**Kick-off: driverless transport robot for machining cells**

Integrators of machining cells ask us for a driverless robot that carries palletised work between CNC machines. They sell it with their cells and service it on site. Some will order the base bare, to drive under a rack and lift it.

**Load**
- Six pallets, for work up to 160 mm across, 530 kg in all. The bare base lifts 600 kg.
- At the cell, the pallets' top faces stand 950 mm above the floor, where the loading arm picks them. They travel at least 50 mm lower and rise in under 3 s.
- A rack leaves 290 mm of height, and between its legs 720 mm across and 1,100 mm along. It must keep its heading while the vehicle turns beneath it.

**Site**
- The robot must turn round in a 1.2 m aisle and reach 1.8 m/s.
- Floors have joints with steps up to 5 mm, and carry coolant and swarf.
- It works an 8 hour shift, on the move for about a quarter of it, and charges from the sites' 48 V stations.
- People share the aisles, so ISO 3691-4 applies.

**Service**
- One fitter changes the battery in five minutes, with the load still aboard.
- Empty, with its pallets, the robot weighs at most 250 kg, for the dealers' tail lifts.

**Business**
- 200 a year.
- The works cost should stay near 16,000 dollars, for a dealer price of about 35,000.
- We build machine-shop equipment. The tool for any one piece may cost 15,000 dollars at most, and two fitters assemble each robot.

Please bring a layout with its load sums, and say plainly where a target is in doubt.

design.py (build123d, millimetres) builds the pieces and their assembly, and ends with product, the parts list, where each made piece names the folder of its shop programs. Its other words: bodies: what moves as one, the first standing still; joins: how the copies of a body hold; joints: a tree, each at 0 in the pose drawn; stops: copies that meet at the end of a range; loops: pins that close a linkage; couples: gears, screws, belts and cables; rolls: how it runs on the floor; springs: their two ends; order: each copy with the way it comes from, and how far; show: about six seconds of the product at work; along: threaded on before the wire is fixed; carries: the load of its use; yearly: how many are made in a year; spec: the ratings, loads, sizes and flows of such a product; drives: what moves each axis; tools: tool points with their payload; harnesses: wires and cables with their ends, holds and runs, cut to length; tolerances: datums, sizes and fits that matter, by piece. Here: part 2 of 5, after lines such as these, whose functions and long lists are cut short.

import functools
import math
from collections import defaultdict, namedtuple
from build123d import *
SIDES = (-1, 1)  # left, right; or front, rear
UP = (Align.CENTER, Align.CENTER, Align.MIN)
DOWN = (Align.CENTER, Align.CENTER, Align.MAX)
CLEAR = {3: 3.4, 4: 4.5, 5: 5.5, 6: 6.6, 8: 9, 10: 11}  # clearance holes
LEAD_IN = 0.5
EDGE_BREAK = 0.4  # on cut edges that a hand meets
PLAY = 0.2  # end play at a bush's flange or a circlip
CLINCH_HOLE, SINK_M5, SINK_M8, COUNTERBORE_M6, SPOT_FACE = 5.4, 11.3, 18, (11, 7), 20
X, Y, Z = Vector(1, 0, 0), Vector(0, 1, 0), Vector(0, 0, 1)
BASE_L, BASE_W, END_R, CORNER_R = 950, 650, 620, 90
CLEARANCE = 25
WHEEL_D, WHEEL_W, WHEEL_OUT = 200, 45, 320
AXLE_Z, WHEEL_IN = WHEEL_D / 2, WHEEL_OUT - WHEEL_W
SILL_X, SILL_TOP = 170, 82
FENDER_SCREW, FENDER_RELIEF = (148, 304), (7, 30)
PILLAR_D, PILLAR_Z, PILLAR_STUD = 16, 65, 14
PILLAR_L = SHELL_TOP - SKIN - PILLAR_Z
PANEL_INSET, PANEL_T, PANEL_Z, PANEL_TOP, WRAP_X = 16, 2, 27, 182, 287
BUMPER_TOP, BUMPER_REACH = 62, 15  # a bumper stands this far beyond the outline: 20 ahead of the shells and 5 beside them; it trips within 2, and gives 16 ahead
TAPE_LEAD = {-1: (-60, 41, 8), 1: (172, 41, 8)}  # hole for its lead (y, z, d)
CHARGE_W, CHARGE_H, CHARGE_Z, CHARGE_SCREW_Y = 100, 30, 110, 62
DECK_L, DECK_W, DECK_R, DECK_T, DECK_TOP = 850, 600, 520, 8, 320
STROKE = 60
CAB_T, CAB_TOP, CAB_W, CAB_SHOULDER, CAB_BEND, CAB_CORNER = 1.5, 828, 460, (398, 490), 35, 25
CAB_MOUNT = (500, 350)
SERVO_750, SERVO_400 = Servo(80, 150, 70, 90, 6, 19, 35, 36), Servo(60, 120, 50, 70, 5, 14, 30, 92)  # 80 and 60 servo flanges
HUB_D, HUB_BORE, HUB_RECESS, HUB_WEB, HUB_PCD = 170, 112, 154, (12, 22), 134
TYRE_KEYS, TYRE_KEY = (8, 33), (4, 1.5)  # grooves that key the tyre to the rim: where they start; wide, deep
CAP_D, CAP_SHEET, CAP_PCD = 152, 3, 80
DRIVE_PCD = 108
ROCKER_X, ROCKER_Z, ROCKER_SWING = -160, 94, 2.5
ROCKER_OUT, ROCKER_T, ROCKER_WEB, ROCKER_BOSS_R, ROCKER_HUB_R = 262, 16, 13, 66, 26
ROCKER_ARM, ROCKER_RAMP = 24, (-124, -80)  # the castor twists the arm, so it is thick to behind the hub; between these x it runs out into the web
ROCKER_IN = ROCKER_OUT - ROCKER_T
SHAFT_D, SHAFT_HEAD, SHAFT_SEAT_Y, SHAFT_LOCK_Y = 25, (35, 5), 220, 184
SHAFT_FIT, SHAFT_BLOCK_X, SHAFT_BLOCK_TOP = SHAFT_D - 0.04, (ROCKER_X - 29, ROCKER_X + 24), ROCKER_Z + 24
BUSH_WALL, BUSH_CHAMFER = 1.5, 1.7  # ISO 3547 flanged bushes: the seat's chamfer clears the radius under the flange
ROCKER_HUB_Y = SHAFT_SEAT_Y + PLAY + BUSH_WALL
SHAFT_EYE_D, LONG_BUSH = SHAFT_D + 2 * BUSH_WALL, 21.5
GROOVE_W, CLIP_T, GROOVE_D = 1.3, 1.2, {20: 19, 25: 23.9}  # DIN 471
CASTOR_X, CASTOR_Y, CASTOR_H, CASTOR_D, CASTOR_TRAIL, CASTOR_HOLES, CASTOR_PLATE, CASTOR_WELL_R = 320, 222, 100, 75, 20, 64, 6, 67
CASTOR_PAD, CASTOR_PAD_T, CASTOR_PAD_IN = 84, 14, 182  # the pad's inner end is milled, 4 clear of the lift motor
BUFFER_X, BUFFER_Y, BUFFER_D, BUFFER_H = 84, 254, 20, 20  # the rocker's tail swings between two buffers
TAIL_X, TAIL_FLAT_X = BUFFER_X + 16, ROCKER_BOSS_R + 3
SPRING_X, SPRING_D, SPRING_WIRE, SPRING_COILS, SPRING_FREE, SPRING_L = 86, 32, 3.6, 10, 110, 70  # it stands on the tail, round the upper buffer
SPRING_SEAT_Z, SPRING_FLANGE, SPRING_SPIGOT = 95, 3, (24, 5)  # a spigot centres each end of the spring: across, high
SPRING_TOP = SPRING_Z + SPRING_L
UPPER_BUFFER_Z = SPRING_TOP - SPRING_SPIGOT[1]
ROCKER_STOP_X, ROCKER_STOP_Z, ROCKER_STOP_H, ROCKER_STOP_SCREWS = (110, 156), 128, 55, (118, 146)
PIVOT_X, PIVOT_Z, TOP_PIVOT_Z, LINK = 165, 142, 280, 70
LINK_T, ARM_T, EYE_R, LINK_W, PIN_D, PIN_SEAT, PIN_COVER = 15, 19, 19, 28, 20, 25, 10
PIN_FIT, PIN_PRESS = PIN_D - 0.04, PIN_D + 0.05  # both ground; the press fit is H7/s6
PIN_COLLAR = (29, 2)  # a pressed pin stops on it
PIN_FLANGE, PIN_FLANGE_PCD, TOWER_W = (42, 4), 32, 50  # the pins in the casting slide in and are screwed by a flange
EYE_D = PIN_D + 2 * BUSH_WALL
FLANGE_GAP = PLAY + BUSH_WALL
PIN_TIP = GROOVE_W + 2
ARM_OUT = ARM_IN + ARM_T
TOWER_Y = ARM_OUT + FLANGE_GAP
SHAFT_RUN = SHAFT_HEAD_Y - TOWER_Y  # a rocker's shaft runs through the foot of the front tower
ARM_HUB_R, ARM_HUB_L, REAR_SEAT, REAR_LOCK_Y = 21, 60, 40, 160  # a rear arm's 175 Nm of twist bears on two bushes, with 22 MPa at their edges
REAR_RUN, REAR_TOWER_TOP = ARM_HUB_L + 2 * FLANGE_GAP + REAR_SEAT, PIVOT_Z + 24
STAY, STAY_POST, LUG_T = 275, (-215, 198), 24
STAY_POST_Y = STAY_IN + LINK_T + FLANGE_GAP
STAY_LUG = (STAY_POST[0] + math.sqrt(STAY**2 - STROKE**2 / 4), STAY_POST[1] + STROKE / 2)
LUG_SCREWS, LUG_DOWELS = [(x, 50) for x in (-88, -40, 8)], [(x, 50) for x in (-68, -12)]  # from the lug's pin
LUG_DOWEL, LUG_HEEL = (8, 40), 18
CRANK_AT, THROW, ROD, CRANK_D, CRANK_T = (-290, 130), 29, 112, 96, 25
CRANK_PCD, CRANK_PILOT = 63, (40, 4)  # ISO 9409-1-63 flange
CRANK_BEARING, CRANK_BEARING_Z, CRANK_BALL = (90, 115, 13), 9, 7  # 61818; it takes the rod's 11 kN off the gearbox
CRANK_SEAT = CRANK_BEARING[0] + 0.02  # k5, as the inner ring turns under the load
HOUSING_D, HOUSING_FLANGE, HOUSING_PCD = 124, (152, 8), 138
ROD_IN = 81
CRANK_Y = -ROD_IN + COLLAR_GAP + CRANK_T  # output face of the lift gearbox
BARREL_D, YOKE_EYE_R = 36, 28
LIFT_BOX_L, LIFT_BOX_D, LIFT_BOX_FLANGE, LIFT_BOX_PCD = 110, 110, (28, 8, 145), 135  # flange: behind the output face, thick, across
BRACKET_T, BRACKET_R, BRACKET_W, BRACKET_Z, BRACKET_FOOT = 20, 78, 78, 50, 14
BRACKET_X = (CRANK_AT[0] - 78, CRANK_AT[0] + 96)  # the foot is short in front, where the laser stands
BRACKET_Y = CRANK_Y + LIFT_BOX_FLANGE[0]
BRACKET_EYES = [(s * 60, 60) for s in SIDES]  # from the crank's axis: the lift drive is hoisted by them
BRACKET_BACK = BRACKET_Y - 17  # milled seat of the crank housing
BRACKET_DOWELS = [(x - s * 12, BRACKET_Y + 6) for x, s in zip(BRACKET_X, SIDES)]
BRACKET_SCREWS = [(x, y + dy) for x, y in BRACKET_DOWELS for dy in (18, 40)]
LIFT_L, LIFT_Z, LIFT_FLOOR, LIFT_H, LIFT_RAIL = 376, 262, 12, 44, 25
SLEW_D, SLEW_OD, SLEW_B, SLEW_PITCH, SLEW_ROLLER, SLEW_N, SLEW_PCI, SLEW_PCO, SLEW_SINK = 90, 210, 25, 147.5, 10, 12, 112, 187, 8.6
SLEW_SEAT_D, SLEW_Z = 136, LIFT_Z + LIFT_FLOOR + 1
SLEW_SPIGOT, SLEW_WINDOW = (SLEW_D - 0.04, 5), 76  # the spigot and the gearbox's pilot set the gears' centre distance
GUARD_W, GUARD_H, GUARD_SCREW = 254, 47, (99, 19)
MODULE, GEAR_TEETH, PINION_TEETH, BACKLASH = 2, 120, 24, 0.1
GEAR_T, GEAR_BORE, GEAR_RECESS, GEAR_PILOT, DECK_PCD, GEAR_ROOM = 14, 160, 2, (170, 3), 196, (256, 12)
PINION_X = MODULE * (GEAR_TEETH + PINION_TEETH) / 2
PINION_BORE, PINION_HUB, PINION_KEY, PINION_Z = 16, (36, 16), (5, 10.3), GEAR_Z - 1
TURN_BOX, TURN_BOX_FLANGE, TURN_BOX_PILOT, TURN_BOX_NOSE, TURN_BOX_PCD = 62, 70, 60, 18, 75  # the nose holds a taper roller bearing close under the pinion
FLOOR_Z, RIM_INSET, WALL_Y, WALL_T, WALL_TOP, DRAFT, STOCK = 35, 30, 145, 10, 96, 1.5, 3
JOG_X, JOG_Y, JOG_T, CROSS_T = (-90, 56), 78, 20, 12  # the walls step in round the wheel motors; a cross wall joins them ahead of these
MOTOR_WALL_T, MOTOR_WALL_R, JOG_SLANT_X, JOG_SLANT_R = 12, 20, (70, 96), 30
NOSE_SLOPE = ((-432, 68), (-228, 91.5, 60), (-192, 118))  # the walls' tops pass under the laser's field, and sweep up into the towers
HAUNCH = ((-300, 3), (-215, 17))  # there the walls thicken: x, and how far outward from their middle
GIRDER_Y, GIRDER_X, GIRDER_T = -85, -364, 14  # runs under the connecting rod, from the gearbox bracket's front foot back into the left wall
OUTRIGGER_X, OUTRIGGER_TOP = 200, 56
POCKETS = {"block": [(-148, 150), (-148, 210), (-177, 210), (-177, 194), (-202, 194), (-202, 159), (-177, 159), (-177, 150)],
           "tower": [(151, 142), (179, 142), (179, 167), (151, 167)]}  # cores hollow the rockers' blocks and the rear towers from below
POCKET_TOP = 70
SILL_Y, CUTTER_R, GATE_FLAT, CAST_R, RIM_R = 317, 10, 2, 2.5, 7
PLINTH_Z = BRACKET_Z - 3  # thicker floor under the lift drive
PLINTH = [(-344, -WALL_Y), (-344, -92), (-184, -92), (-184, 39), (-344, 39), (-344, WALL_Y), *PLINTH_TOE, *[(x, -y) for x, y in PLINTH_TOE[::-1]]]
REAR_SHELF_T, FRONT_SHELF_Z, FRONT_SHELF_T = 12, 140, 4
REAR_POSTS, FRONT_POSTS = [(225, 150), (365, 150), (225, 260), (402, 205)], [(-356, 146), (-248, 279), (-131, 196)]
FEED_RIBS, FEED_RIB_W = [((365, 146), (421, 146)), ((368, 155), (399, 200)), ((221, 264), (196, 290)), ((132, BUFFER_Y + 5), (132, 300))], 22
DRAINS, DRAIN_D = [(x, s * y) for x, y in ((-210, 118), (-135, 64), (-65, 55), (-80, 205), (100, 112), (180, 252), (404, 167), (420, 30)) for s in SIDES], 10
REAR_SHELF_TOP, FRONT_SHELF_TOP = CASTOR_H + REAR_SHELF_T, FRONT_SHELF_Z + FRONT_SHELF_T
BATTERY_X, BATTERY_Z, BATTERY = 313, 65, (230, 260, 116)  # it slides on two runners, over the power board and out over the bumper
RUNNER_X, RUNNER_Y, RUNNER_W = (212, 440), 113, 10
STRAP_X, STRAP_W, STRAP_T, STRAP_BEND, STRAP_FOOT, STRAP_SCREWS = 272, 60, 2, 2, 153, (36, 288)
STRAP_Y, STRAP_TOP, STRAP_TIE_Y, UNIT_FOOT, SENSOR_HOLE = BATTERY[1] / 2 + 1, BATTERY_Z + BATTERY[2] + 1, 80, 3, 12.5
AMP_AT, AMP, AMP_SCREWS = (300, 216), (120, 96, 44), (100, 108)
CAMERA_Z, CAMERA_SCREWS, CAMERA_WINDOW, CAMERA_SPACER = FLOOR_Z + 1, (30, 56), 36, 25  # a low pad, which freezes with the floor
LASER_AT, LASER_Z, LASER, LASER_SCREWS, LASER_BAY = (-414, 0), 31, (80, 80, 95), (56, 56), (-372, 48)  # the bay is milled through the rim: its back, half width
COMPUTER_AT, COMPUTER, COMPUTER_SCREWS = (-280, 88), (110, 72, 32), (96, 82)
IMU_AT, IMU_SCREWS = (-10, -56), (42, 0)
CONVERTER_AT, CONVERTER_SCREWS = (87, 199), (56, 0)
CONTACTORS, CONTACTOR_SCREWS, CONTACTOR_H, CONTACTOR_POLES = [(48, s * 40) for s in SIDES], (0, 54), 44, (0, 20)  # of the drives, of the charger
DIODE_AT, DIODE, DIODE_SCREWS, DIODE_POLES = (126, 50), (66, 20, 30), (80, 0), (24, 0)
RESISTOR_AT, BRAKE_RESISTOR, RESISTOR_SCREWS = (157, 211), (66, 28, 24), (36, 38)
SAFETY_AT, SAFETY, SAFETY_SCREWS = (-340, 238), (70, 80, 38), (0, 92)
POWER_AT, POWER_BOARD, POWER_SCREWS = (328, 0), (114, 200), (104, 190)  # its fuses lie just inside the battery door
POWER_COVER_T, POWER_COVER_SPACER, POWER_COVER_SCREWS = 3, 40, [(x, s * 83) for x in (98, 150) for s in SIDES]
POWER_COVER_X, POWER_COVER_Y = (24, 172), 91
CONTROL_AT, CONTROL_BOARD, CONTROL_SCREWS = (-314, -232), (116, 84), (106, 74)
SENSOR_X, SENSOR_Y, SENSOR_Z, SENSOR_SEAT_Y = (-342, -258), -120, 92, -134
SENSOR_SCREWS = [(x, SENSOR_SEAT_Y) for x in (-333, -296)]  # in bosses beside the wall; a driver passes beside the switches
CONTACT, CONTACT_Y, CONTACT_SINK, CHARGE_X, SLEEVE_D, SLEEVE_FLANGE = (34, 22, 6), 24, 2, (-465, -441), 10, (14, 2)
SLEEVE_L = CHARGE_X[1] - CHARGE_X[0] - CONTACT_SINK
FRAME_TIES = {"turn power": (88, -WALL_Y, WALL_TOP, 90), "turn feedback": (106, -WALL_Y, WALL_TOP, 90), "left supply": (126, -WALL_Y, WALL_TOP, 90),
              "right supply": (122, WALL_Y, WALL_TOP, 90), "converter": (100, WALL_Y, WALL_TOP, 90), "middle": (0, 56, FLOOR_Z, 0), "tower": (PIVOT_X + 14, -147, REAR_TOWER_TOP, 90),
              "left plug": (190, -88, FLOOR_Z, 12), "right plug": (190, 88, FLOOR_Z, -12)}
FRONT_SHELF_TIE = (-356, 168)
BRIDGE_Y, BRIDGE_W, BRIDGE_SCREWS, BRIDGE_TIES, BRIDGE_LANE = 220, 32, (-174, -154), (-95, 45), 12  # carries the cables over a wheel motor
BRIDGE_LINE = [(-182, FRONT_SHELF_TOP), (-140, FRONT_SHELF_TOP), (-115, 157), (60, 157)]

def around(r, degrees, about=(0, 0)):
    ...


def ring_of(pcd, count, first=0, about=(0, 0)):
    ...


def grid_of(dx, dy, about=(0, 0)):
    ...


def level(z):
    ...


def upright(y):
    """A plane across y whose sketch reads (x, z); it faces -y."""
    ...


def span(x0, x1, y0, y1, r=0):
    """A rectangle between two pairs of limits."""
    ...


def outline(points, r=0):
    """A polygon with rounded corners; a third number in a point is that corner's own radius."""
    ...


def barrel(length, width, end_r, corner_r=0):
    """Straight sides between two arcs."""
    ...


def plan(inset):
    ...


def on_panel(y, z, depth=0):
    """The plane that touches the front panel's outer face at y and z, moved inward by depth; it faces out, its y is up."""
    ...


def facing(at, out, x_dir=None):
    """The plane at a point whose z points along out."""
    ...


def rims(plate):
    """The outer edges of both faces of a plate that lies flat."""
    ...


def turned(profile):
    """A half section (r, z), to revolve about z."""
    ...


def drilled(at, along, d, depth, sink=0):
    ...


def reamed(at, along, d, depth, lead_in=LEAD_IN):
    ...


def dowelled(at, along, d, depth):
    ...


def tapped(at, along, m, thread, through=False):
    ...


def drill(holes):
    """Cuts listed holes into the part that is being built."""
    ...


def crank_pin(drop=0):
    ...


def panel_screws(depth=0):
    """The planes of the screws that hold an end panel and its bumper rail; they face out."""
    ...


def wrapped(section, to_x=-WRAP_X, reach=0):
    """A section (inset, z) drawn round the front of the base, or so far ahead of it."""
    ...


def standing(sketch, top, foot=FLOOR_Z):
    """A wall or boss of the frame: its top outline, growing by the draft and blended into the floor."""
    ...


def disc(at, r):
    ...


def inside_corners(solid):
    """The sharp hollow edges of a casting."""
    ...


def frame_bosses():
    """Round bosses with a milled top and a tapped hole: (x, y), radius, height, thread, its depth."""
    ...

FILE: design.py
def frame_pads():
    """Milled pads for the gearbox bracket, the floor camera, the rockers' stops and the battery: x0, x1, y0, y1, height."""
    pads = [(BRACKET_X[0] - 2, BRACKET_X[1] + 2, BRACKET_Y - BRACKET_T, BRACKET_Y - BRACKET_T + BRACKET_W, BRACKET_Z), (-24, 24, -35, 35, CAMERA_Z)]
    pads += [(ROCKER_STOP_SCREWS[0] - 9, ROCKER_STOP_SCREWS[1] + 9, s * BUFFER_Y - 8, s * BUFFER_Y + 8, ROCKER_STOP_Z) for s in SIDES]
    return pads + [(*RUNNER_X, s * RUNNER_Y - RUNNER_W / 2, s * RUNNER_Y + RUNNER_W / 2, BATTERY_Z) for s in SIDES]


def frame_cheeks():
    """Upright milled faces on the right side: x0, x1, y of the face, the way it looks, its lower and its upper edge."""
    half, cover, flange = TOWER_W / 2, PIN_D / 2 + PIN_COVER, PIN_FLANGE[0] / 2 + 1
    x, z = STAY_POST
    return [(x - half, x + half, STAY_POST_Y, -1, z - 26, z + cover), (x - half, x + half, STAY_POST_Y + PIN_SEAT, 1, z - flange, z + cover),
            (-PIVOT_X - half, -PIVOT_X + half, TOWER_Y, -1, ROCKER_Z - 19, PIVOT_Z + cover), (-PIVOT_X - flange, -PIVOT_X + half, TOWER_Y + PIN_SEAT, 1, PIVOT_Z - flange, z + cover),
            (PIVOT_X - half, PIVOT_X + half, TOWER_Y, -1, PIVOT_Z - 31, REAR_TOWER_TOP), (PIVOT_X - half, PIVOT_X + half, TOWER_Y + REAR_SEAT, 1, PIVOT_Z - flange, REAR_TOWER_TOP),
            (ROCKER_X - half, ROCKER_X + half, SHAFT_SEAT_Y, 1, ROCKER_Z - 28, SHAFT_BLOCK_TOP)]


def frame_walls():
    """The plan of the two long walls, the cross wall and the girder."""
    inner, outer, (front, rear), nose = WALL_Y - WALL_T / 2, WALL_Y + WALL_T / 2, JOG_X, NOSE_SLOPE[0][0]
    bay, thick_in, thick_out = JOG_Y + MOTOR_WALL_T, WALL_Y - JOG_T / 2, WALL_Y + JOG_T / 2
    side = [(nose, inner, 2), (nose, outer, 2), (-PIVOT_X - 15, outer), (-PIVOT_X + 15, inner + JOG_T), (front, inner + JOG_T), (front, bay), (rear, bay, MOTOR_WALL_R),
            (rear, thick_out), (PIVOT_X - 15, thick_out), (PIVOT_X + 15, outer), (380, outer, 2), (380, inner, 2), (PIVOT_X + 15, inner), (PIVOT_X - 15, thick_in),
            (JOG_SLANT_X[1], thick_in, JOG_SLANT_R), (JOG_SLANT_X[0], JOG_Y, JOG_SLANT_R), (front - JOG_T + CROSS_T, JOG_Y)]
    toe, back = BRACKET_BACK - 17, GIRDER_X + GIRDER_T
    girder = [(GIRDER_X, -inner), (GIRDER_X, toe, 4), (back, toe, 4), (back, GIRDER_Y), (front - JOG_T, GIRDER_Y), (front - JOG_T, inner)]
    return outline(side + [(p[0], -p[1], *p[2:]) for p in side[::-1]] + girder, 8) - span(back, front - JOG_T, -inner, GIRDER_Y - GIRDER_T, 8)


def feed_rib(start, end):
    with BuildSketch() as sketch:
        SlotCenterPoint((start + end) / 2, end, FEED_RIB_W)
    return sketch.sketch


def laser_bay():
    return span(-BASE_L / 2, LASER_BAY[0], -LASER_BAY[1], LASER_BAY[1], CUTTER_R + 1)


def frame_pocket(name, side):
    with BuildPart() as part:
        add(standing(outline([(x, side * y) for x, y in POCKETS[name]], 4), POCKET_TOP, CLEARANCE))
        fillet(part.edges().group_by(Axis.Z)[-1], CAST_R)
    return part.part


@functools.cache
def frame_casting():
    """The frame as it leaves the sand, with stock on the faces that are milled. It parts at its underside."""
    (tip, thin), (root, thick), post = *HAUNCH, STAY_POST_Y + PIN_SEAT
    haunch = [(tip, WALL_Y - thin, 2), (-PIVOT_X, WALL_Y - WALL_T), (-PIVOT_X, post), (root, post), (root, WALL_Y + thick), (tip, WALL_Y + thin, 2)]
    with BuildPart() as long_walls:
        add(standing(frame_walls(), WALL_TOP))
        for s in SIDES:  # the haunches also lead the stays' pull back to the towers
            add(standing(outline([(p[0], s * p[1], *p[2:]) for p in haunch], 4), SHAFT_BLOCK_TOP - 2))
        extrude(Plane.XZ * outline([(-BASE_L / 2, NOSE_SLOPE[0][1]), *NOSE_SLOPE, (-BASE_L / 2, NOSE_SLOPE[2][1])]), BASE_W / 2, both=True, mode=Mode.SUBTRACT)
    walls = [long_walls.part]
    for s in SIDES:
        walls += [standing(span(*SHAFT_BLOCK_X, s * WALL_Y, s * (SHAFT_SEAT_Y + STOCK), 6), SHAFT_BLOCK_TOP),
                  standing(span(PIVOT_X - TOWER_W / 2, PIVOT_X + TOWER_W / 2, s * (TOWER_Y - STOCK), s * (TOWER_Y + REAR_SEAT + STOCK), 6), REAR_TOWER_TOP),
                  standing(span(OUTRIGGER_X - WALL_T / 2, OUTRIGGER_X + WALL_T / 2, s * WALL_Y, s * (SILL_Y - 14), 2), OUTRIGGER_TOP),
                  standing(span(PIVOT_X, OUTRIGGER_X, s * (WALL_Y + 1), s * (TOWER_Y + REAR_SEAT + 2 * STOCK + 1), 2), OUTRIGGER_TOP - 1),
                  standing(span(-WRAP_X + 8, -SILL_X - 5, s * (SILL_Y - 12), s * (SILL_Y - 2), 3), SILL_TOP - 1, BUMPER_TOP)]
    for (x, y, z), out in frame_pin_seats():  # the front towers and the stay posts
        walls.append(standing(span(x - TOWER_W / 2, x + TOWER_W / 2, y - out.Y * STOCK, y + out.Y * (PIN_SEAT + STOCK), 6), z + PIN_D / 2 + PIN_COVER))
    walls.append(standing(outline(PLINTH, 8), PLINTH_Z))
    walls += [standing(feed_rib(*[Vector(x, s * y) for x, y in ends]), PLINTH_Z) for ends in FEED_RIBS for s in SIDES]
    walls += [standing(disc(at, r), top + STOCK) for at, r, top, *_ in frame_bosses()]
    walls += [standing(span(*box, 4), top + STOCK) for *box, top in frame_pads()]
    with BuildSketch() as foot:
        add(plan(PANEL_INSET + PANEL_T - STOCK))
        RectangleRounded(2 * WRAP_X - 10, 2 * SILL_Y, 4)
    openings = [disc(p, CASTOR_WELL_R) for p in grid_of(2 * CASTOR_X, 2 * CASTOR_Y)] + [disc((0, 0), CAMERA_WINDOW / 2)]
    well = [(50, ROCKER_IN - 10), (50, WHEEL_IN - 7), (WHEEL_D / 2 + 8, WHEEL_IN - 7), (WHEEL_D / 2 + 8, BASE_W / 2 + 20)]
    openings += [outline([(x, s * y) for x, y in well] + [(-x, s * y) for x, y in well[::-1]], 8) for s in SIDES]
    with BuildPart() as part:
        extrude(level(CLEARANCE) * foot.sketch, BUMPER_TOP - CLEARANCE, taper=DRAFT)
        add(hollow(plan(RIM_INSET), FLOOR_Z, BUMPER_TOP + 1), mode=Mode.SUBTRACT)
        for wall in walls:
            add(wall)
        add([hollow(opening, CLEARANCE - 1, BUMPER_TOP + 2) for opening in openings], mode=Mode.SUBTRACT)
        add([frame_pocket(name, s) for name in POCKETS for s in SIDES], mode=Mode.SUBTRACT)
    return part.part


def hollow(sketch, bottom, top):
    """A pocket of the frame: its outline at the bottom, opening upward by the draft."""
    with BuildPart() as part:
        extrude(level(bottom) * sketch, top - bottom, dir=(0, 0, 1))
        draft([f for f in part.faces() if abs(f.normal_at().Z) < 0.1], level(bottom), -DRAFT)
        if bottom == FLOOR_Z:
            fillet(part.edges().group_by(Axis.Z)[0], RIM_R)
    return part.part


def pattern_of(screws, about):
    return sorted(set(grid_of(*screws, about)))


def frame_pin_seats():
    """Where a pin leaves the inner cheek of each front tower and stay post."""
    seats = [(-PIVOT_X, TOWER_Y, PIVOT_Z), (STAY_POST[0], STAY_POST_Y, STAY_POST[1])]
    return [(Vector(x, s * y, z), Y * s) for s in SIDES for x, y, z in seats]


def pin_flange_screws():
    return ring_of(PIN_FLANGE_PCD, 2)


def frame_holes():
    floor = FLOOR_Z - CLEARANCE
    holes = [tapped((*at, top), -Z, m, deep) for at, _, top, m, deep in frame_bosses()]
    holes += [tapped((*p, BRACKET_Z), -Z, 10, BRACKET_Z - CLEARANCE, True) for p in BRACKET_SCREWS]
    holes += [dowelled((*p, BRACKET_Z), -Z, 10, BRACKET_Z - CLEARANCE + 3) for p in BRACKET_DOWELS]
    for seat, out in frame_pin_seats():
        mouth = seat + out * PIN_SEAT
        holes += [reamed(mouth, -out, PIN_D, PIN_SEAT + 3)] + [tapped(mouth + X * x, -out, 5, 14) for x, _ in pin_flange_screws()]
    holes += [drilled((*p, FLOOR_Z), -Z, DRAIN_D, floor + 1) for p in DRAINS]
    holes += [tapped((*p, CAMERA_Z), -Z, 4, CAMERA_Z - CLEARANCE, True) for p in grid_of(*CAMERA_SCREWS)]
    holes += [drilled((*p, CLEARANCE), Z, CLEAR[5], LASER_Z - CLEARANCE + 1, SINK_M5) for p in grid_of(*LASER_SCREWS, LASER_AT)]
    for screws, at in ((COMPUTER_SCREWS, COMPUTER_AT), (IMU_SCREWS, IMU_AT), (CONVERTER_SCREWS, CONVERTER_AT), (DIODE_SCREWS, DIODE_AT),
                       *[(CONTACTOR_SCREWS, p) for p in CONTACTORS], *[(RESISTOR_SCREWS, (RESISTOR_AT[0], s * RESISTOR_AT[1])) for s in SIDES]):
        holes += [tapped((*p, FLOOR_Z), -Z, 4, floor, True) for p in pattern_of(screws, at)]
    holes += [tapped((*p, FLOOR_Z), -Z, 3, floor, True) for p in grid_of(*POWER_SCREWS, POWER_AT)]
    holes += [tapped((x, y, z), -Z, 4, floor, True) for x, y, z, _ in FRAME_TIES.values()]
    for s in SIDES:
        holes += [tapped((BUFFER_X, s * BUFFER_Y, FLOOR_Z), -Z, 6, floor, True)] + [tapped((x, s * BUFFER_Y, ROCKER_STOP_Z), -Z, 8, 18) for x in ROCKER_STOP_SCREWS]
        holes += [reamed((PIVOT_X, s * (TOWER_Y + REAR_SEAT), PIVOT_Z), Y * -s, SHAFT_D, REAR_SEAT + 3), tapped((PIVOT_X, s * REAR_LOCK_Y, REAR_TOWER_TOP), -Z, 8, 14, True)]
        holes += [tapped((e * FENDER_SCREW[0], s * FENDER_SCREW[1], BUMPER_TOP), -Z, 5, 14) for e in SIDES]
        holes += [reamed((ROCKER_X, s * SHAFT_SEAT_Y, ROCKER_Z), Y * -s, SHAFT_D, SHAFT_SEAT_Y - TOWER_Y + 3), tapped((ROCKER_X, s * SHAFT_LOCK_Y, SHAFT_BLOCK_TOP), -Z, 8, 14, True)]
        for plane, d in [(p, 0) for p in panel_screws(PANEL_T)] + [(on_panel(*TAPE_LEAD[s][:2], PANEL_T), TAPE_LEAD[s][2])]:
            seat = Plane(Rot(0, 0, 90 + 90 * s) * plane.location)
            holes.append(drilled(seat.origin, -seat.z_dir, d, 14) if d else tapped(seat.origin, -seat.z_dir, 5, 12, True))
    return holes


def frame_edge_breaks():
    """What the cutters take off both edges of the panels' seats, and off the sills' lower edges."""
    def wedge(inset, z, into):
        return outline([(inset + EDGE_BREAK + 1, z - into), (inset - 1, z - into), (inset - 1, z + into * (EDGE_BREAK + 1))])

    seats = [wrapped(wedge(PANEL_INSET + PANEL_T, z, into), -WRAP_X - 2) for z, into in zip((BUMPER_TOP, CLEARANCE), SIDES)]
    with BuildPart() as sill:
        extrude(facing((0, -SILL_Y, 0), X) * wedge(0, CLEARANCE, 1), WRAP_X, both=True)
    return [Rot(0, 0, turn) * cut for turn in (0, 180) for cut in (*seats, sill.part)]


def make_frame():
    rough, breaks, seat = frame_casting(), frame_edge_breaks(), PANEL_INSET + PANEL_T
    with BuildPart() as part:
        add(rough)
        for at, r, top, *_ in frame_bosses():
            extrude(level(top) * disc(at, r + 1), STOCK, mode=Mode.SUBTRACT)
        for x0, x1, y0, y1, top in frame_pads():
            extrude(level(top) * span(x0 - 1, x1 + 1, y0 - 1, y1 + 1), STOCK, mode=Mode.SUBTRACT)
        for x0, x1, y, way, low, top in frame_cheeks():
            with BuildSketch(level(low)):
                with Locations(*[((x0 + x1) / 2, s * (y + way * CUTTER_R)) for s in SIDES]):
                    SlotCenterToCenter(x1 - x0, 2 * CUTTER_R)
            extrude(amount=top - low + 1, mode=Mode.SUBTRACT)
        with BuildSketch(level(CLEARANCE)):  # seats of the end panels
            add(plan(seat - 2 * CUTTER_R))
            add(plan(seat), mode=Mode.SUBTRACT)
            Rectangle(2 * WRAP_X - 2, 2 * BASE_W, mode=Mode.SUBTRACT)
            with GridLocations(2 * WRAP_X - 2, BASE_W - 2 * seat + 2 * CUTTER_R, 2, 2):
                Circle(CUTTER_R)
        extrude(amount=SILL_TOP - CLEARANCE, mode=Mode.SUBTRACT)
        extrude(level(LASER_Z) * laser_bay(), BUMPER_TOP - LASER_Z, mode=Mode.SUBTRACT)
        add(breaks, mode=Mode.SUBTRACT)
        drill(frame_holes())
    return part.part


def pillar_holes():
    return [tapped((0, 0, PILLAR_L), -Z, 5, 16), drilled((PILLAR_D / 2, 0, PILLAR_L - 30), -X, 5, PILLAR_D + 1)]  # the cross hole takes a tommy bar


def make_pillar():
    r, c = PILLAR_D / 2, LEAD_IN
    with BuildPart() as part:
        revolve(turned([(0, -PILLAR_STUD), (3, -PILLAR_STUD), (4, 1 - PILLAR_STUD), (4, -3), (3, -3), (3, 0), (r - c, 0), (r, c), (r, PILLAR_L - c), (r - c, PILLAR_L),
                        (0, PILLAR_L)]), Axis.Z)  # M8 stud with a relief
        drill(pillar_holes())
    return part.part


def rear_shelf_holes():
    """Drawn on the right; turned over, it is the left one."""
    t = REAR_SHELF_T
    holes = [tapped((*p, t), -Z, 8, t, True) for p in grid_of(CASTOR_HOLES, CASTOR_HOLES, (CASTOR_X, CASTOR_Y))]
    holes += [tapped((*p, t), -Z, 4, t, True) for p in grid_of(*AMP_SCREWS, AMP_AT)]
    holes += [tapped((x, y, t), -Z, 5, t, True) for x, y in grid_of(*STRAP_SCREWS, (STRAP_X, 0)) if y > 0]
    return holes + [drilled((*p, t), -Z, CLEAR[8], t + 1) for p in REAR_POSTS]

def make_rear_shelf():
    with BuildPart() as part:
        extrude(outline([(211, 134), (385, 134), (416, 190), (414, 220), (375, 278), (211, 278)], 8), REAR_SHELF_T)
        drill(rear_shelf_holes())
    return part.part


def front_shelf_holes():
    """Drawn on the right; turned over, it is the left one."""
    t = FRONT_SHELF_T
    spots = [(x, BRIDGE_Y) for x in BRIDGE_SCREWS] + pattern_of(SAFETY_SCREWS, SAFETY_AT) + [FRONT_SHELF_TIE]
    return [tapped((x, -y, t), -Z, 3, t, True) for x, y in grid_of(*CONTROL_SCREWS, CONTROL_AT)] + [tapped((*p, t), -Z, 4, t, True) for p in spots]


def make_front_shelf():
    with BuildPart() as part:
        extrude(outline([(-376, 186), (-368, 174), (-368, 135), (-344, 135), (-340, 174), (-328, 186), (-249, 186), (-249, 214), (-143, 214), (-143, 184), (-119, 184), (-119, 242),
                         (-235, 242), (-235, 293), (-358, 293), (-376, 280)], 5), FRONT_SHELF_T)
        with Locations(*FRONT_POSTS):
            Hole(CLEAR[6] / 2)
        drill(front_shelf_holes())
    return part.part


# ---------------------------------------------------------------- rockers and wheels
def buffer_gap():
    """Between the rocker's tail and each buffer, so that they meet at the end of the swing."""
    return (BUFFER_X + BUFFER_D / 2 - ROCKER_X) * math.tan(math.radians(ROCKER_SWING))


def spring_seat_height():
    return UPPER_BUFFER_Z - BUFFER_H - buffer_gap() - SPRING_SEAT_Z


@functools.cache
def rocker_casting():
    """The right rocker as cast."""
    stock = 2
    back, under, over = upright(ROCKER_OUT + stock), FLOOR_Z + BUFFER_H + buffer_gap(), ROCKER_STOP_Z - BUFFER_H - buffer_gap()
    tip = -CASTOR_X - CASTOR_PAD / 2
    web = outline([(-30, 58), (ROCKER_X - 30, 65), (-266, CASTOR_H + 2), (tip + 5, CASTOR_H + 2, 3), (tip + 5, 121, 3), (-262, 131), (-110, 125), (-30, 144), (30, over),
                   (TAIL_X, over, 4), (TAIL_X, under, 4), (30, under)], 8)
    thick, thin = ROCKER_OUT - ROCKER_ARM, ROCKER_OUT - ROCKER_WEB
    relief = outline([(ROCKER_RAMP[0], thick), (ROCKER_RAMP[1], thin), (2 * TAIL_X, thin), (2 * TAIL_X, 0), (ROCKER_RAMP[0], 0)])
    with BuildPart() as part:
        extrude(back * web, ROCKER_ARM + stock, taper=DRAFT)
        extrude(relief, WHEEL_D, dir=Z, mode=Mode.SUBTRACT)
        extrude(back * disc((0, AXLE_Z), ROCKER_BOSS_R), ROCKER_T + 2 * stock, taper=DRAFT)
        extrude(back * disc((ROCKER_X, ROCKER_Z), ROCKER_HUB_R), ROCKER_OUT - ROCKER_HUB_Y + 2 * stock, taper=DRAFT)
        extrude(back * span(tip - 2, tip + CASTOR_PAD + 2, CASTOR_H - 4, CASTOR_H + CASTOR_PAD_T + 2, 4), CASTOR_PAD, taper=DRAFT)
        with Locations(facing((0, ROCKER_OUT + stock, AXLE_Z), -Y)):
            Cone(SERVO_750.spigot / 2 - 4, SERVO_750.spigot / 2 - 3, ROCKER_T + 2 * stock, align=UP, mode=Mode.SUBTRACT)
        fillet(inside_corners(part.solid()), 2)
    return part.part


def rocker_holes(side=1):
    face, inward = side * ROCKER_OUT, Y * -side
    holes = [tapped((x, face, z), inward, SERVO_750.screw, ROCKER_T + 2, True) for x, z in ring_of(SERVO_750.pcd, 4, 45, (0, AXLE_Z))]
    holes += [drilled((x, face, z), inward, CLEAR[8], ROCKER_T + 3) for x, z in ring_of(DRIVE_PCD, 4, 0, (0, AXLE_Z))]
    holes.append(tapped((SPRING_X, side * BUFFER_Y, SPRING_SEAT_Z), -Z, 5, 16))
    return holes + [tapped((*p, CASTOR_H), Z, 8, 16 if abs(p[1]) < ROCKER_IN else 25, True) for p in grid_of(CASTOR_HOLES, CASTOR_HOLES, (-CASTOR_X, side * CASTOR_Y))]


def bored(d, length, c=LEAD_IN):
    """The room of a bore along z with a chamfer at both ends."""
    r = d / 2
    with BuildPart() as room:
        revolve(turned([(0, 0), (r + c, 0), (r, c), (r, length - c), (r + c, length), (0, length)]), Axis.Z)
    return room.part


@functools.cache
def make_right_rocker():
    rough = rocker_casting()
    with BuildPart() as part:
        add(rough)
        split(bisect_by=upright(ROCKER_OUT))
        split(bisect_by=level(AXLE_Z + ROCKER_BOSS_R - GATE_FLAT), keep=Keep.BOTTOM)  # where the gate is milled off
        extrude(upright(ROCKER_IN) * disc((0, AXLE_Z), ROCKER_BOSS_R), 3, mode=Mode.SUBTRACT)
        extrude(upright(ROCKER_HUB_Y) * disc((ROCKER_X, ROCKER_Z), ROCKER_HUB_R), 3, mode=Mode.SUBTRACT)
        extrude(level(CASTOR_H) * span(-CASTOR_X - 50, -CASTOR_X + 50, 0, ROCKER_OUT), -5, mode=Mode.SUBTRACT)
        split(bisect_by=upright(CASTOR_PAD_IN), keep=Keep.BOTTOM)
        extrude(level(SPRING_SEAT_Z) * span(TAIL_FLAT_X, 2 * TAIL_X, 0, ROCKER_OUT), 3, mode=Mode.SUBTRACT)  # for the spring's seat
        add(facing((0, ROCKER_IN, AXLE_Z), Y) * bored(SERVO_750.spigot, ROCKER_T), mode=Mode.SUBTRACT)
        add(facing((ROCKER_X, ROCKER_HUB_Y, ROCKER_Z), Y) * bored(SHAFT_EYE_D, ROCKER_OUT - ROCKER_HUB_Y, BUSH_CHAMFER), mode=Mode.SUBTRACT)
        drill(rocker_holes())
    return part.part


def make_left_rocker():
    right = make_right_rocker()
    with BuildPart() as part:
        mirror(right, Plane.XZ)
    return part.part


def stub_shaft(run):
    """25 f7, drawn from under its head; the circlip lies against the far face of its seat in the frame."""
    r, groove, (head, high), end, c = SHAFT_FIT / 2, GROOVE_D[SHAFT_D] / 2, SHAFT_HEAD, run + GROOVE_W + 3, LEAD_IN
    with BuildPart() as part:
        revolve(turned([(0, -high), (head / 2 - c, -high), (head / 2, c - high), (head / 2, 0), (r, 0), (r, run), (groove, run), (groove, run + GROOVE_W),
                        (r, run + GROOVE_W), (r, end - 1), (r - 1, end), (0, end)]), Axis.Z)
    return part.part


def make_rocker_shaft():
    return stub_shaft(SHAFT_RUN)


def rocker_stop_holes():
    return [tapped((SPRING_X, 0, UPPER_BUFFER_Z), Z, 6, 12)] + [drilled((x, 0, ROCKER_STOP_Z), Z, CLEAR[8], ROCKER_STOP_H + 1) for x in ROCKER_STOP_SCREWS]


def rocker_stop_outline():
    half = SPRING_D / 2
    return span(SPRING_X - half, ROCKER_STOP_X[1], -half, half, 6)


def make_rocker_stop():
    """Its arm reaches over the rocker's tail, holds the spring down and carries the upper buffer.."""
    with BuildPart() as part:
        extrude(level(ROCKER_STOP_Z) * rocker_stop_outline(), ROCKER_STOP_H)
        extrude(level(SPRING_TOP) * span(0, ROCKER_STOP_X[0], -SPRING_D, SPRING_D), -ROCKER_STOP_H, mode=Mode.SUBTRACT)
        with Locations((SPRING_X, 0, SPRING_TOP)):
            Cylinder(SPRING_SPIGOT[0] / 2, SPRING_SPIGOT[1], align=DOWN)
        chamfer(part.edges(Select.LAST).sort_by(Axis.Z)[0], LEAD_IN)
        drill(rocker_stop_holes())
    return part.part


def make_spring_seat():
    """Carries the spring on the rocker's tail."""
    bore, rim, spigot, stem, sink, c = CLEAR[5] / 2, SPRING_D / 2, SPRING_SPIGOT[0] / 2, BUFFER_D / 2, SINK_M5 / 2, LEAD_IN
    neck, top = SPRING_FLANGE + SPRING_SPIGOT[1], spring_seat_height()
    with BuildPart() as part:
        revolve(turned([(bore, 0), (rim, 0), (rim, SPRING_FLANGE), (spigot, SPRING_FLANGE), (spigot, neck), (stem, neck + spigot - stem), (stem, top - c), (stem - c, top),
                        (sink, top), (bore, top - sink + bore)]), Axis.Z)
    return part.part


def make_rocker_spring():
    """Presses the drive wheel onto the floor through the rocker's whole swing.."""
    with BuildPart() as part:
        Cylinder(SPRING_D / 2, SPRING_L, align=UP)
        Hole(SPRING_D / 2 - SPRING_WIRE)
    return part.part


def wheel_hub_holes():
    return [drilled((*p, HUB_WEB[1]), -Z, CLEAR[6], HUB_WEB[1] - HUB_WEB[0] + 1) for p in ring_of(HUB_PCD, 8)]


def make_wheel_hub():
    r, recess, bore, c = HUB_D / 2, HUB_RECESS / 2, HUB_BORE / 2, LEAD_IN
    wide, deep = TYRE_KEY
    keys = [p for z in TYRE_KEYS for p in ((r, z), (r - deep, z), (r - deep, z + wide), (r, z + wide))]
    with BuildPart() as part:
        revolve(turned([(r, 0), *keys, (r, WHEEL_W), (recess + c, WHEEL_W), (recess, WHEEL_W - c), (recess, HUB_WEB[1]), (bore, HUB_WEB[1]), (bore, HUB_WEB[0] + c),
                        (bore + c, HUB_WEB[0]), (recess, HUB_WEB[0]), (recess, c), (recess + c, 0)]), Axis.Z)
        drill(wheel_hub_holes())
    return part.part


def make_tyre():
    with BuildPart() as part:
        revolve(turned([(HUB_D / 2, 0), (WHEEL_D / 2, 0, 5), (WHEEL_D / 2, WHEEL_W, 5), (HUB_D / 2, WHEEL_W)]), Axis.Z)
        for z in TYRE_KEYS:
            revolve(Plane.XZ * span(HUB_D / 2 - TYRE_KEY[1], HUB_D / 2, z, z + TYRE_KEY[0]), Axis.Z)
    return part.part


def make_hub_cap():
    with BuildPart() as part:
        Cylinder(CAP_D / 2, CAP_SHEET, align=UP)
        with PolarLocations(CAP_PCD / 2, 4, 45):
            Hole(CLEAR[4] / 2)
    return part.part


# ---------------------------------------------------------------- lift
def eye(x, d, thick=LINK_T):
    return reamed((x, 0, thick), -Z, d, thick + 3, BUSH_CHAMFER if d == EYE_D else LEAD_IN)


LINK_EYES = {"upper_link": [eye(0, EYE_D), eye(LINK, EYE_D)], "yoke_arm": [eye(LINK, PIN_D, ARM_T)],
             "coupler": [eye(0, EYE_D), eye(2 * PIVOT_X, EYE_D)], "connecting_rod": [eye(0, EYE_D), eye(ROD, EYE_D)],
             "stay_link": [eye(0, EYE_D), reamed((STAY, 0, 0), Z, EYE_D, LINK_T + 3, BUSH_CHAMFER)]}


def link(eyes, width=LINK_W):
    """A waisted bar along x between two eyes; a bush's flange lies on the chamfered side."""
    length, thick = eyes[-1].at.X, eyes[0].at.Z
    with BuildPart() as part:
        with BuildSketch() as flat:
            with Locations((0, 0), (length, 0)):
                Circle(EYE_R)
            Rectangle(length, width, align=(Align.MIN, Align.CENTER))
            fillet([v for v in flat.vertices() if abs(abs(v.Y) - width / 2) < 0.01], 20)
        extrude(amount=thick)
        drill(eyes)
    return part.part


def make_upper_link():
    return link(LINK_EYES["upper_link"], 30)


def make_coupler():
    return link(LINK_EYES["coupler"], 22)


def make_stay_link():
    return link(LINK_EYES["stay_link"])


def make_connecting_rod():
    return link(LINK_EYES["connecting_rod"])


def arm_outline(r):
    """A lower arm of a toggle, from a hub of this radius to the knee."""
    lean = math.degrees(math.acos((r - EYE_R) / LINK))
    with BuildSketch() as sketch:
        with BuildLine():
            ThreePointArc(around(r, lean), (-r, 0), around(r, -lean))
            ThreePointArc(around(EYE_R, -lean, (LINK, 0)), (LINK + EYE_R, 0), around(EYE_R, lean, (LINK, 0)))
            for s in SIDES:
                Line(around(r, s * lean), around(EYE_R, s * lean, (LINK, 0)))
        make_face()
    return sketch.sketch


def make_rear_arm():
    inner = ARM_T - ARM_HUB_L
    bores = [Pos(0, 0, inner) * bored(SHAFT_EYE_D, ARM_HUB_L, BUSH_CHAMFER), Pos(LINK, 0) * bored(PIN_D, ARM_T)]
    with BuildPart() as part:
        extrude(arm_outline(ARM_HUB_R), ARM_T, dir=Z)
        Cylinder(ARM_HUB_R, -inner, align=DOWN)
        add(bores, mode=Mode.SUBTRACT)
    return part.part


def make_rear_pin():
    return stub_shaft(REAR_RUN)


def make_yoke_arm():
    with BuildPart() as part:
        extrude(arm_outline(YOKE_EYE_R), ARM_T, dir=Z)
        Hole(BARREL_D / 2 + 0.1)
        drill(LINK_EYES["yoke_arm"])
    return part.part


def yoke_barrel_holes():
    return [reamed((0, 0, s * ARM_OUT), Z * -s, EYE_D, ARM_T + 8, BUSH_CHAMFER) for s in SIDES]


def make_yoke_barrel():
    with BuildPart() as part:
        Cylinder(BARREL_D / 2, 2 * ARM_OUT)
        chamfer(part.edges().filter_by(GeomType.CIRCLE), 1)
        drill(yoke_barrel_holes())
    return part.part


def journal(eye_t, start=0):
    """A pin from its shoulder to its end, (r, z): the seat of the bush in an eye so thick, and a circlip groove."""
    r, groove, run = PIN_FIT / 2, GROOVE_D[PIN_D] / 2, start + FLANGE_GAP + eye_t + PLAY
    end = run + PIN_TIP
    return [(r, start), (r, run), (groove, run), (groove, run + GROOVE_W), (r, run + GROOVE_W), (r, end - LEAD_IN), (r - LEAD_IN, end), (0, end)]


def pin(below):
    """A pin that is pressed home to its collar, on the bench. below: the half section under the collar."""
    rim, high = PIN_COLLAR[0] / 2, PIN_COLLAR[1]
    with BuildPart() as part:
        revolve(turned(below + [(PIN_PRESS / 2, 0), (rim, 0), (rim, high)] + journal(LINK_T, high)), Axis.Z)
    return part.part


def make_anchor_pin():
    r = PIN_PRESS / 2
    return pin([(0, -LUG_T), (r - 1, -LUG_T), (r, 2 - LUG_T)])


def make_knee_pin():
    return pin([(r, -ARM_T - z) for r, z in journal(LINK_T)[::-1]] + [(PIN_PRESS / 2, LEAD_IN - ARM_T)])


def make_rod_pin():
    r, end = PIN_FIT / 2, ROD_IN - FLANGE_GAP - ARM_T - ARM_OUT
    return pin([(0, end), (r - 1, end), (r, end + 2), (r, -ARM_T), (PIN_PRESS / 2, LEAD_IN - ARM_T)])


def pin_flange_holes():
    return [drilled((*p, -PIN_SEAT - PIN_FLANGE[1]), Z, CLEAR[5], PIN_FLANGE[1] + 1) for p in pin_flange_screws()]


def flanged_pin(eye_t):
    """It slides through a tower or post of the frame, whose inner cheek is z = 0."""
    rim, back, c = PIN_FLANGE[0] / 2, -PIN_SEAT - PIN_FLANGE[1], LEAD_IN
    with BuildPart() as part:
        revolve(turned([(0, back), (rim - c, back), (rim, back + c), (rim, -PIN_SEAT), (PIN_FIT / 2, -PIN_SEAT)] + journal(eye_t)[1:]), Axis.Z)
        drill(pin_flange_holes())
    return part.part


def make_tower_pin():
    return flanged_pin(ARM_T)


def make_post_pin():
    return flanged_pin(LINK_T)


def crank_screws():
    return ring_of(CRANK_PCD, 8)[1:]


def crank_holes():
    return [reamed((THROW, 0, CRANK_T), -Z, PIN_D, CRANK_T + CRANK_PILOT[1] + 2)] + [drilled((*p, CRANK_T), -Z, CLEAR[6], CRANK_T + 1) for p in crank_screws()]


def make_crank():
    r, pilot, c = CRANK_D / 2, CRANK_PILOT[0] / 2 - 0.02, LEAD_IN
    seat, shoulder = CRANK_SEAT / 2, CRANK_BEARING_Z + CRANK_BEARING[2] + PLAY
    with BuildPart() as part:
        revolve(turned([(0, -CRANK_PILOT[1]), (pilot - c, -CRANK_PILOT[1]), (pilot, c - CRANK_PILOT[1]), (pilot, 0), (seat - c, 0), (seat, c), (seat, shoulder), (r, shoulder),
                        (r, CRANK_T - c), (r - c, CRANK_T), (0, CRANK_T)]), Axis.Z)
        drill(crank_holes())
        with Locations(*[(*p, CRANK_T) for p in crank_screws()]):
            Hole(COUNTERBORE_M6[0] / 2, COUNTERBORE_M6[1])
    return part.part


def crank_housing_holes():
    return [drilled((*p, CRANK_Y - BRACKET_BACK), Z, CLEAR[6], HOUSING_FLANGE[1] + 1) for p in ring_of(HOUSING_PCD, 8)]


def make_crank_housing():
    """The gearbox's output face is z = 0."""
    pilot, seat, r, rim, c = LIFT_BOX_D / 2, CRANK_BEARING[1] / 2, HOUSING_D / 2, HOUSING_FLANGE[0] / 2, LEAD_IN
    foot, top = CRANK_Y - BRACKET_BACK, CRANK_BEARING_Z + CRANK_BEARING[2]
    face = foot + HOUSING_FLANGE[1]
    with BuildPart() as part:
        revolve(turned([(pilot + c, foot), (rim - c, foot), (rim, foot + c), (rim, face - c), (rim - c, face), (r, face), (r, top - c), (r - c, top), (seat + c, top),
                        (seat, top - c), (seat, CRANK_BEARING_Z), (pilot, CRANK_BEARING_Z), (pilot, foot + c)]), Axis.Z)
        drill(crank_housing_holes())
    return part.part


@functools.cache
def bracket_casting():
    """The lift gearbox's bracket as cast; it parts at its back."""
    x, z = CRANK_AT
    back, low = facing((0, BRACKET_Y - BRACKET_T, 0), Y), BRACKET_Z - 4  # this plane's sketch reads (x, -z)
    web = outline([(a, -h) for a, h in ((BRACKET_X[0] + 3, BRACKET_Z + 2), (BRACKET_X[1] - 3, BRACKET_Z + 2), (x + 70, z + 20), (x - 70, z + 20))], 4)
    with BuildPart() as part:
        extrude(back * (disc((x, -z), BRACKET_R) + span(x - 50, x + 50, -z, -BRACKET_Z - 6)), BRACKET_T + 2)
        draft([f for f in part.faces() if abs(f.normal_at().Y) < 0.1], back, DRAFT)
        for plate in (web, *[disc((x + a, -z - h), 14) for a, h in BRACKET_EYES]):
            extrude(back * plate, BRACKET_T - 3, taper=DRAFT)
        extrude(back * span(BRACKET_X[0] - 2, BRACKET_X[1] + 2, -low, -BRACKET_Z - BRACKET_FOOT - 2, 4), BRACKET_W, taper=DRAFT)
        with Locations(facing((x, BRACKET_Y - BRACKET_T, z), Y)):
            Cone(LIFT_BOX_D / 2 - 4, LIFT_BOX_D / 2 - 3, BRACKET_T + 2, align=UP, mode=Mode.SUBTRACT)
        fillet(inside_corners(part.solid()), 2)
    return part.part


def gearbox_bracket_holes():
    holes = [tapped((x, BRACKET_BACK, z), Y, m, BRACKET_Y - BRACKET_BACK, True) for m, pcd, first in ((5, LIFT_BOX_PCD, 22.5), (6, HOUSING_PCD, 0))
             for x, z in ring_of(pcd, 8, first, CRANK_AT)]
    holes += [drilled((CRANK_AT[0] + x, BRACKET_BACK, CRANK_AT[1] + z), Y, CLEAR[6], BRACKET_T - 4) for x, z in BRACKET_EYES]
    holes += [dowelled((*p, BRACKET_Z), Z, 10, BRACKET_FOOT + 5) for p in BRACKET_DOWELS]
    return holes + [drilled((*p, BRACKET_Z), Z, CLEAR[10], BRACKET_FOOT + 3) for p in BRACKET_SCREWS]


def make_gearbox_bracket():
    rough, seat = bracket_casting(), facing((CRANK_AT[0], BRACKET_Y, CRANK_AT[1]), Y)
    with BuildPart() as part:
        add(rough)
        split(bisect_by=level(BRACKET_Z))
        split(bisect_by=upright(BRACKET_BACK), keep=Keep.BOTTOM)
        with Locations(seat):
            Cylinder(LIFT_BOX_FLANGE[2] / 2 + 0.5, BRACKET_W, align=UP, mode=Mode.SUBTRACT)
            Hole(LIFT_BOX_D / 2)
        with Locations(*[(*p, BRACKET_Z + BRACKET_FOOT - 1) for p in BRACKET_SCREWS]):
            Cylinder(SPOT_FACE / 2, 5, align=UP, mode=Mode.SUBTRACT)  # spot faces
        drill(gearbox_bracket_holes())
    return part.part


def stay_lug_holes():
    holes = [reamed((0, 0, LUG_T), -Z, PIN_D, LUG_T + 3)] + [dowelled((*p, LUG_T), -Z, LUG_DOWEL[0], LUG_T + 3) for p in LUG_DOWELS]
    return holes + [drilled((*p, LUG_T), -Z, CLEAR[10], LUG_T + 1) for p in LUG_SCREWS]


def make_stay_lug():
    nose = LUG_SCREWS[0][0] - 14
    with BuildPart() as part:
        extrude(outline([(21, -LUG_HEEL, 10), (21, 66), (nose, 66), (nose, 36), (-54, 30, 20), (-14, -LUG_HEEL, 14)], 6), LUG_T)
        drill(stay_lug_holes())
    return part.part


def lift_frame_holes():
    holes = [drilled((*p, SLEW_Z), -Z, CLEAR[8], LIFT_FLOOR + 2) for p in ring_of(SLEW_PCI, SLEW_N)]
    holes += [drilled((*p, LIFT_Z + LIFT_FLOOR), -Z, CLEAR[5], LIFT_FLOOR + 1) for p in ring_of(TURN_BOX_PCD, 4, 45, (PINION_X, 0))]
    for s in SIDES:
        holes += [reamed((x, s * ARM_OUT, TOP_PIVOT_Z), Y * -s, PIN_D, PIN_SEAT + 2) for x in (-PIVOT_X, PIVOT_X)]
        holes += [tapped((STAY_LUG[0] + x, s * ARM_OUT, STAY_LUG[1] + z), Y * -s, 10, LIFT_RAIL, True) for x, z in LUG_SCREWS]
        holes += [tapped((e * LIFT_L / 2, s * GUARD_SCREW[0], LIFT_Z + GUARD_SCREW[1]), X * -e, 4, 9) for e in SIDES]
        holes += [dowelled((STAY_LUG[0] + x, s * ARM_OUT, STAY_LUG[1] + z), Y * -s, LUG_DOWEL[0], LUG_DOWEL[1] - LUG_T + 2) for x, z in LUG_DOWELS]
    return holes


def lift_frame_pocket():
    """Between the side rails; it narrows at the ends to leave a block for each pin."""
    half = [(LIFT_L / 2 + 30, 92), (135, 92), (115, ARM_OUT - LIFT_RAIL)]
    side = half + [(-x, y) for x, y in half[::-1]]
    return outline(side + [(x, -y) for x, y in side[::-1]], 14)


def make_lift_frame():
    top = LIFT_Z + LIFT_H
    with BuildPart() as part:
        with BuildSketch(level(LIFT_Z)):
            RectangleRounded(LIFT_L, 2 * ARM_OUT, 5)
        extrude(amount=LIFT_H)
        extrude(level(LIFT_Z + LIFT_FLOOR) * lift_frame_pocket(), LIFT_H, mode=Mode.SUBTRACT)
        with Locations((0, 0, top)):
            Hole(GEAR_ROOM[0] / 2, GEAR_ROOM[1])
        with Locations((0, 0, SLEW_Z)):
            Cylinder(SLEW_SEAT_D / 2, 2, align=DOWN)  # touches the inner ring only
            Cylinder(SLEW_SPIGOT[0] / 2, SLEW_SPIGOT[1], align=UP)
            Hole(SLEW_WINDOW / 2)
        with Locations((PINION_X, 0, LIFT_Z)):
            Hole(TURN_BOX_PILOT / 2)
        drill(lift_frame_holes())
    return part.part


# ---------------------------------------------------------------- turntable
def gear_outline(teeth):
    """Involute teeth at 20 degrees, one of them on +x."""
    pitch_r, pressure = MODULE * teeth / 2, math.radians(20)
    base, tip, root = pitch_r * math.cos(pressure), pitch_r + MODULE, pitch_r - 1.25 * MODULE

    def half_angle(r):
        roll = math.acos(min(base / r, 1))
        return math.degrees((math.pi * MODULE / 2 - BACKLASH) / (2 * pitch_r) + math.tan(pressure) - pressure - math.tan(roll) + roll)

    start = max(base, root)
    with BuildSketch() as sketch:
        with BuildLine():
            for k in range(teeth):
                mid, step = 360 * k / teeth, 360 / teeth
                for s in SIDES:
                    ThreePointArc(*[around(r, mid + s * half_angle(r)) for r in (start, (start + tip) / 2, tip)])
                    if root < base:
                        Line(around(root, mid + s * half_angle(root)), around(base, mid + s * half_angle(base)))
                ThreePointArc(*[around(tip, mid + s * half_angle(tip)) for s in (-1, 0, 1)])
                ThreePointArc(around(root, mid + half_angle(root)), around(root, mid + step / 2), around(root, mid + step - half_angle(root)))
        make_face()
    return sketch.sketch


def deck_screws():
    return ring_of(DECK_PCD, SLEW_N, 15)


def ring_gear_holes():
    return [tapped((*p, GEAR_T), -Z, 8, GEAR_T - GEAR_RECESS, True) for p in ring_of(SLEW_PCO, SLEW_N) + deck_screws()]


def make_ring_gear():
    with BuildPart() as part:
        extrude(gear_outline(GEAR_TEETH), GEAR_T, dir=(0, 0, 1))
        Cylinder(GEAR_PILOT[0] / 2 - 0.2, GEAR_T + GEAR_PILOT[1], align=UP)
        chamfer(part.edges().sort_by(Axis.Z)[-1], LEAD_IN)
        Hole(GEAR_BORE / 2)
        Hole(SLEW_OD / 2 + 0.03, GEAR_RECESS)
        drill(ring_gear_holes())
    return part.part


def pinion_holes():
    return [tapped((PINION_HUB[0] / 2, 0, -PINION_HUB[1] / 2), -X, 5, 8, True)]


def make_pinion():
    with BuildPart() as part:
        extrude(gear_outline(PINION_TEETH), GEAR_T, dir=(0, 0, 1))
        Cylinder(PINION_HUB[0] / 2, PINION_HUB[1], align=DOWN)
        Hole(PINION_BORE / 2)
        chamfer(part.edges().group_by(Axis.Z)[0], LEAD_IN)
        extrude(span(0, PINION_KEY[1], -PINION_KEY[0] / 2, PINION_KEY[0] / 2), 20, both=True, mode=Mode.SUBTRACT)  # DIN 6885 keyway
        drill(pinion_holes())
    return part.part


def make_gear_guard():
    """Closes an end of the lift frame, so that no finger reaches the teeth.."""
    with BuildPart() as part:
        extrude(span(-GUARD_W / 2, GUARD_W / 2, 0, GUARD_H, 4), CAB_T)
        with Locations(*[(s * GUARD_SCREW[0], GUARD_SCREW[1]) for s in SIDES]):
            Hole(CLEAR[4] / 2)
    return part.part


def deck_holes():
    return [drilled((*p, DECK_T), -Z, CLEAR[8], DECK_T + 1, sink=SINK_M8) for p in deck_screws()] + [tapped((*p, DECK_T), -Z, 8, DECK_T, True) for p in grid_of(*CAB_MOUNT)]


def deck_outline():
    return barrel(DECK_L, DECK_W, DECK_R, CAB_CORNER)


def make_deck():
    with BuildPart() as part:
        with BuildSketch():
            add(deck_outline())
            Circle(GEAR_PILOT[0] / 2, mode=Mode.SUBTRACT)
        extrude(amount=DECK_T)
        chamfer(rims(part), EDGE_BREAK)
        drill(deck_holes())
    return part.part


# ---------------------------------------------------------------- holders for the electrics
def make_battery_strap():
    """It stays in place: the battery slides through it, guided onto its socket and kept down."""
    y, top, foot, t, r = STRAP_Y, STRAP_TOP, REAR_SHELF_TOP, STRAP_T, STRAP_BEND
    half = [(y + t, top + t, r + t), (y + t, foot + t, r), (STRAP_FOOT, foot + t, 0), (STRAP_FOOT, foot, 0), (y, foot, r + t), (y, top, r)]
    with BuildPart() as part:
        extrude(Plane.YZ * outline(half + [(-a, b, c) for a, b, c in half[::-1]]), STRAP_W / 2, both=True)
        with Locations(*[(*p, foot) for p in grid_of(*STRAP_SCREWS)]):
            Hole(CLEAR[5] / 2)
    return part.part


def make_power_cover():
    """Keeps swarf and coolant off the contactors and the charge diode."""
    with BuildPart() as part:
        extrude(span(*POWER_COVER_X, -POWER_COVER_Y, POWER_COVER_Y, 5), POWER_COVER_T)
        with Locations(*POWER_COVER_SCREWS):
            Hole(CLEAR[4] / 2)
    return part.part


def bridge_slots(xs):
    return [span(x - 3, x + 3, y - 1.25, y + 1.25, 1) for x in xs for y in (-BRIDGE_LANE, 0, BRIDGE_LANE)]


def make_cable_bridge():
    (a, b, c, d), t, r = BRIDGE_LINE, STRAP_T, STRAP_BEND
    back = t * math.tan(math.atan2(c[1] - b[1], c[0] - b[0]) / 2)
    section = outline([a, (*b, r + t), (*c, r), d, (d[0], d[1] + t), (c[0] - back, c[1] + t, r + t), (b[0] - back, b[1] + t, r), (a[0], a[1] + t)])
    with BuildPart() as part:
        extrude(Plane.XZ * section, BRIDGE_W / 2, both=True)
        with Locations(*[(x, 0, a[1]) for x in BRIDGE_SCREWS]):
            Hole(CLEAR[4] / 2)
        for slot in bridge_slots(BRIDGE_TIES):
            extrude(level(d[1]) * slot, t, mode=Mode.SUBTRACT)
    return part.part


def make_sensor_bracket():
    """Holds the two switches that see the crank pin at the ends of the stroke."""
    t, r, foot, top, heel = STRAP_T, STRAP_BEND, SENSOR_Z, crank_pin()[1] + 14, SENSOR_SEAT_Y - 8
    section = outline([(SENSOR_Y, top), (SENSOR_Y, foot, r + t), (heel, foot), (heel, foot + t), (SENSOR_Y - t, foot + t, r), (SENSOR_Y - t, top)])
    with BuildPart() as part:
        extrude(Plane.YZ.offset(SENSOR_X[0]) * section, SENSOR_X[1] - SENSOR_X[0], dir=X)
        with Locations(*[(*p, foot) for p in SENSOR_SCREWS]):
            Hole(CLEAR[4] / 2, 2 * t)
        for drop in (0, STROKE):
            extrude(upright(SENSOR_Y) * disc(crank_pin(drop), SENSOR_HOLE / 2), t, mode=Mode.SUBTRACT)
    return part.part

def charge_block_holes():
    seats = [on_panel(s * CHARGE_SCREW_Y, CHARGE_Z) for s in SIDES]
    return [tapped(p.origin, -p.z_dir, 5, 15, True) for p in seats] + [drilled((CHARGE_X[1], s * CONTACT_Y, CHARGE_Z), -X, SLEEVE_D, SLEEVE_L + 1) for s in SIDES]


def make_charge_block():
    """Drawn at the front like the battery door: the wings lie against the door's back, and the nose carries the two contacts."""
    wing, nose = CHARGE_SCREW_Y + 10, CHARGE_W / 2 - 6
    with BuildPart() as part:
        with BuildSketch(level(CHARGE_Z - CHARGE_H / 2)) as flat:
            add(plan(PANEL_INSET) & span(-BASE_L, CHARGE_X[1], -wing, wing))
            add(span(*CHARGE_X, -nose, nose))
            fillet([v for v in flat.vertices() if abs(abs(v.Y) - nose) < 0.01 and CHARGE_X[0] + 1 < v.X < CHARGE_X[1] - 1], 6.5)
        extrude(amount=CHARGE_H)
        with Locations((CHARGE_X[0], 0, CHARGE_Z)):
            Box(2 * CONTACT_SINK, CHARGE_W, CONTACT[1] + 2 * PLAY, mode=Mode.SUBTRACT)  # keeps the contacts from turning
        drill(charge_block_holes())
    return part.part


def make_contact_sleeve():
    """Carries the current from the ring terminal to the contact, so that the screw clamps through copper alone."""
    bore, r, rim, top = CLEAR[5] / 2, SLEEVE_D / 2 - 0.1, SLEEVE_FLANGE[0] / 2, SLEEVE_FLANGE[1]
    with BuildPart() as part:
        revolve(turned([(bore, -SLEEVE_L), (r - LEAD_IN, -SLEEVE_L), (r, LEAD_IN - SLEEVE_L), (r, 0), (rim, 0), (rim, top), (bore, top)]), Axis.Z)
    return part.part


def charge_contact_holes():
    return [tapped((0, 0, CONTACT[2]), -Z, 5, CONTACT[2], True)]


def make_charge_contact():
    with BuildPart() as part:
        with BuildSketch():
            RectangleRounded(*CONTACT[:2], 4)
        extrude(amount=CONTACT[2])
        drill(charge_contact_holes())
    return part.part
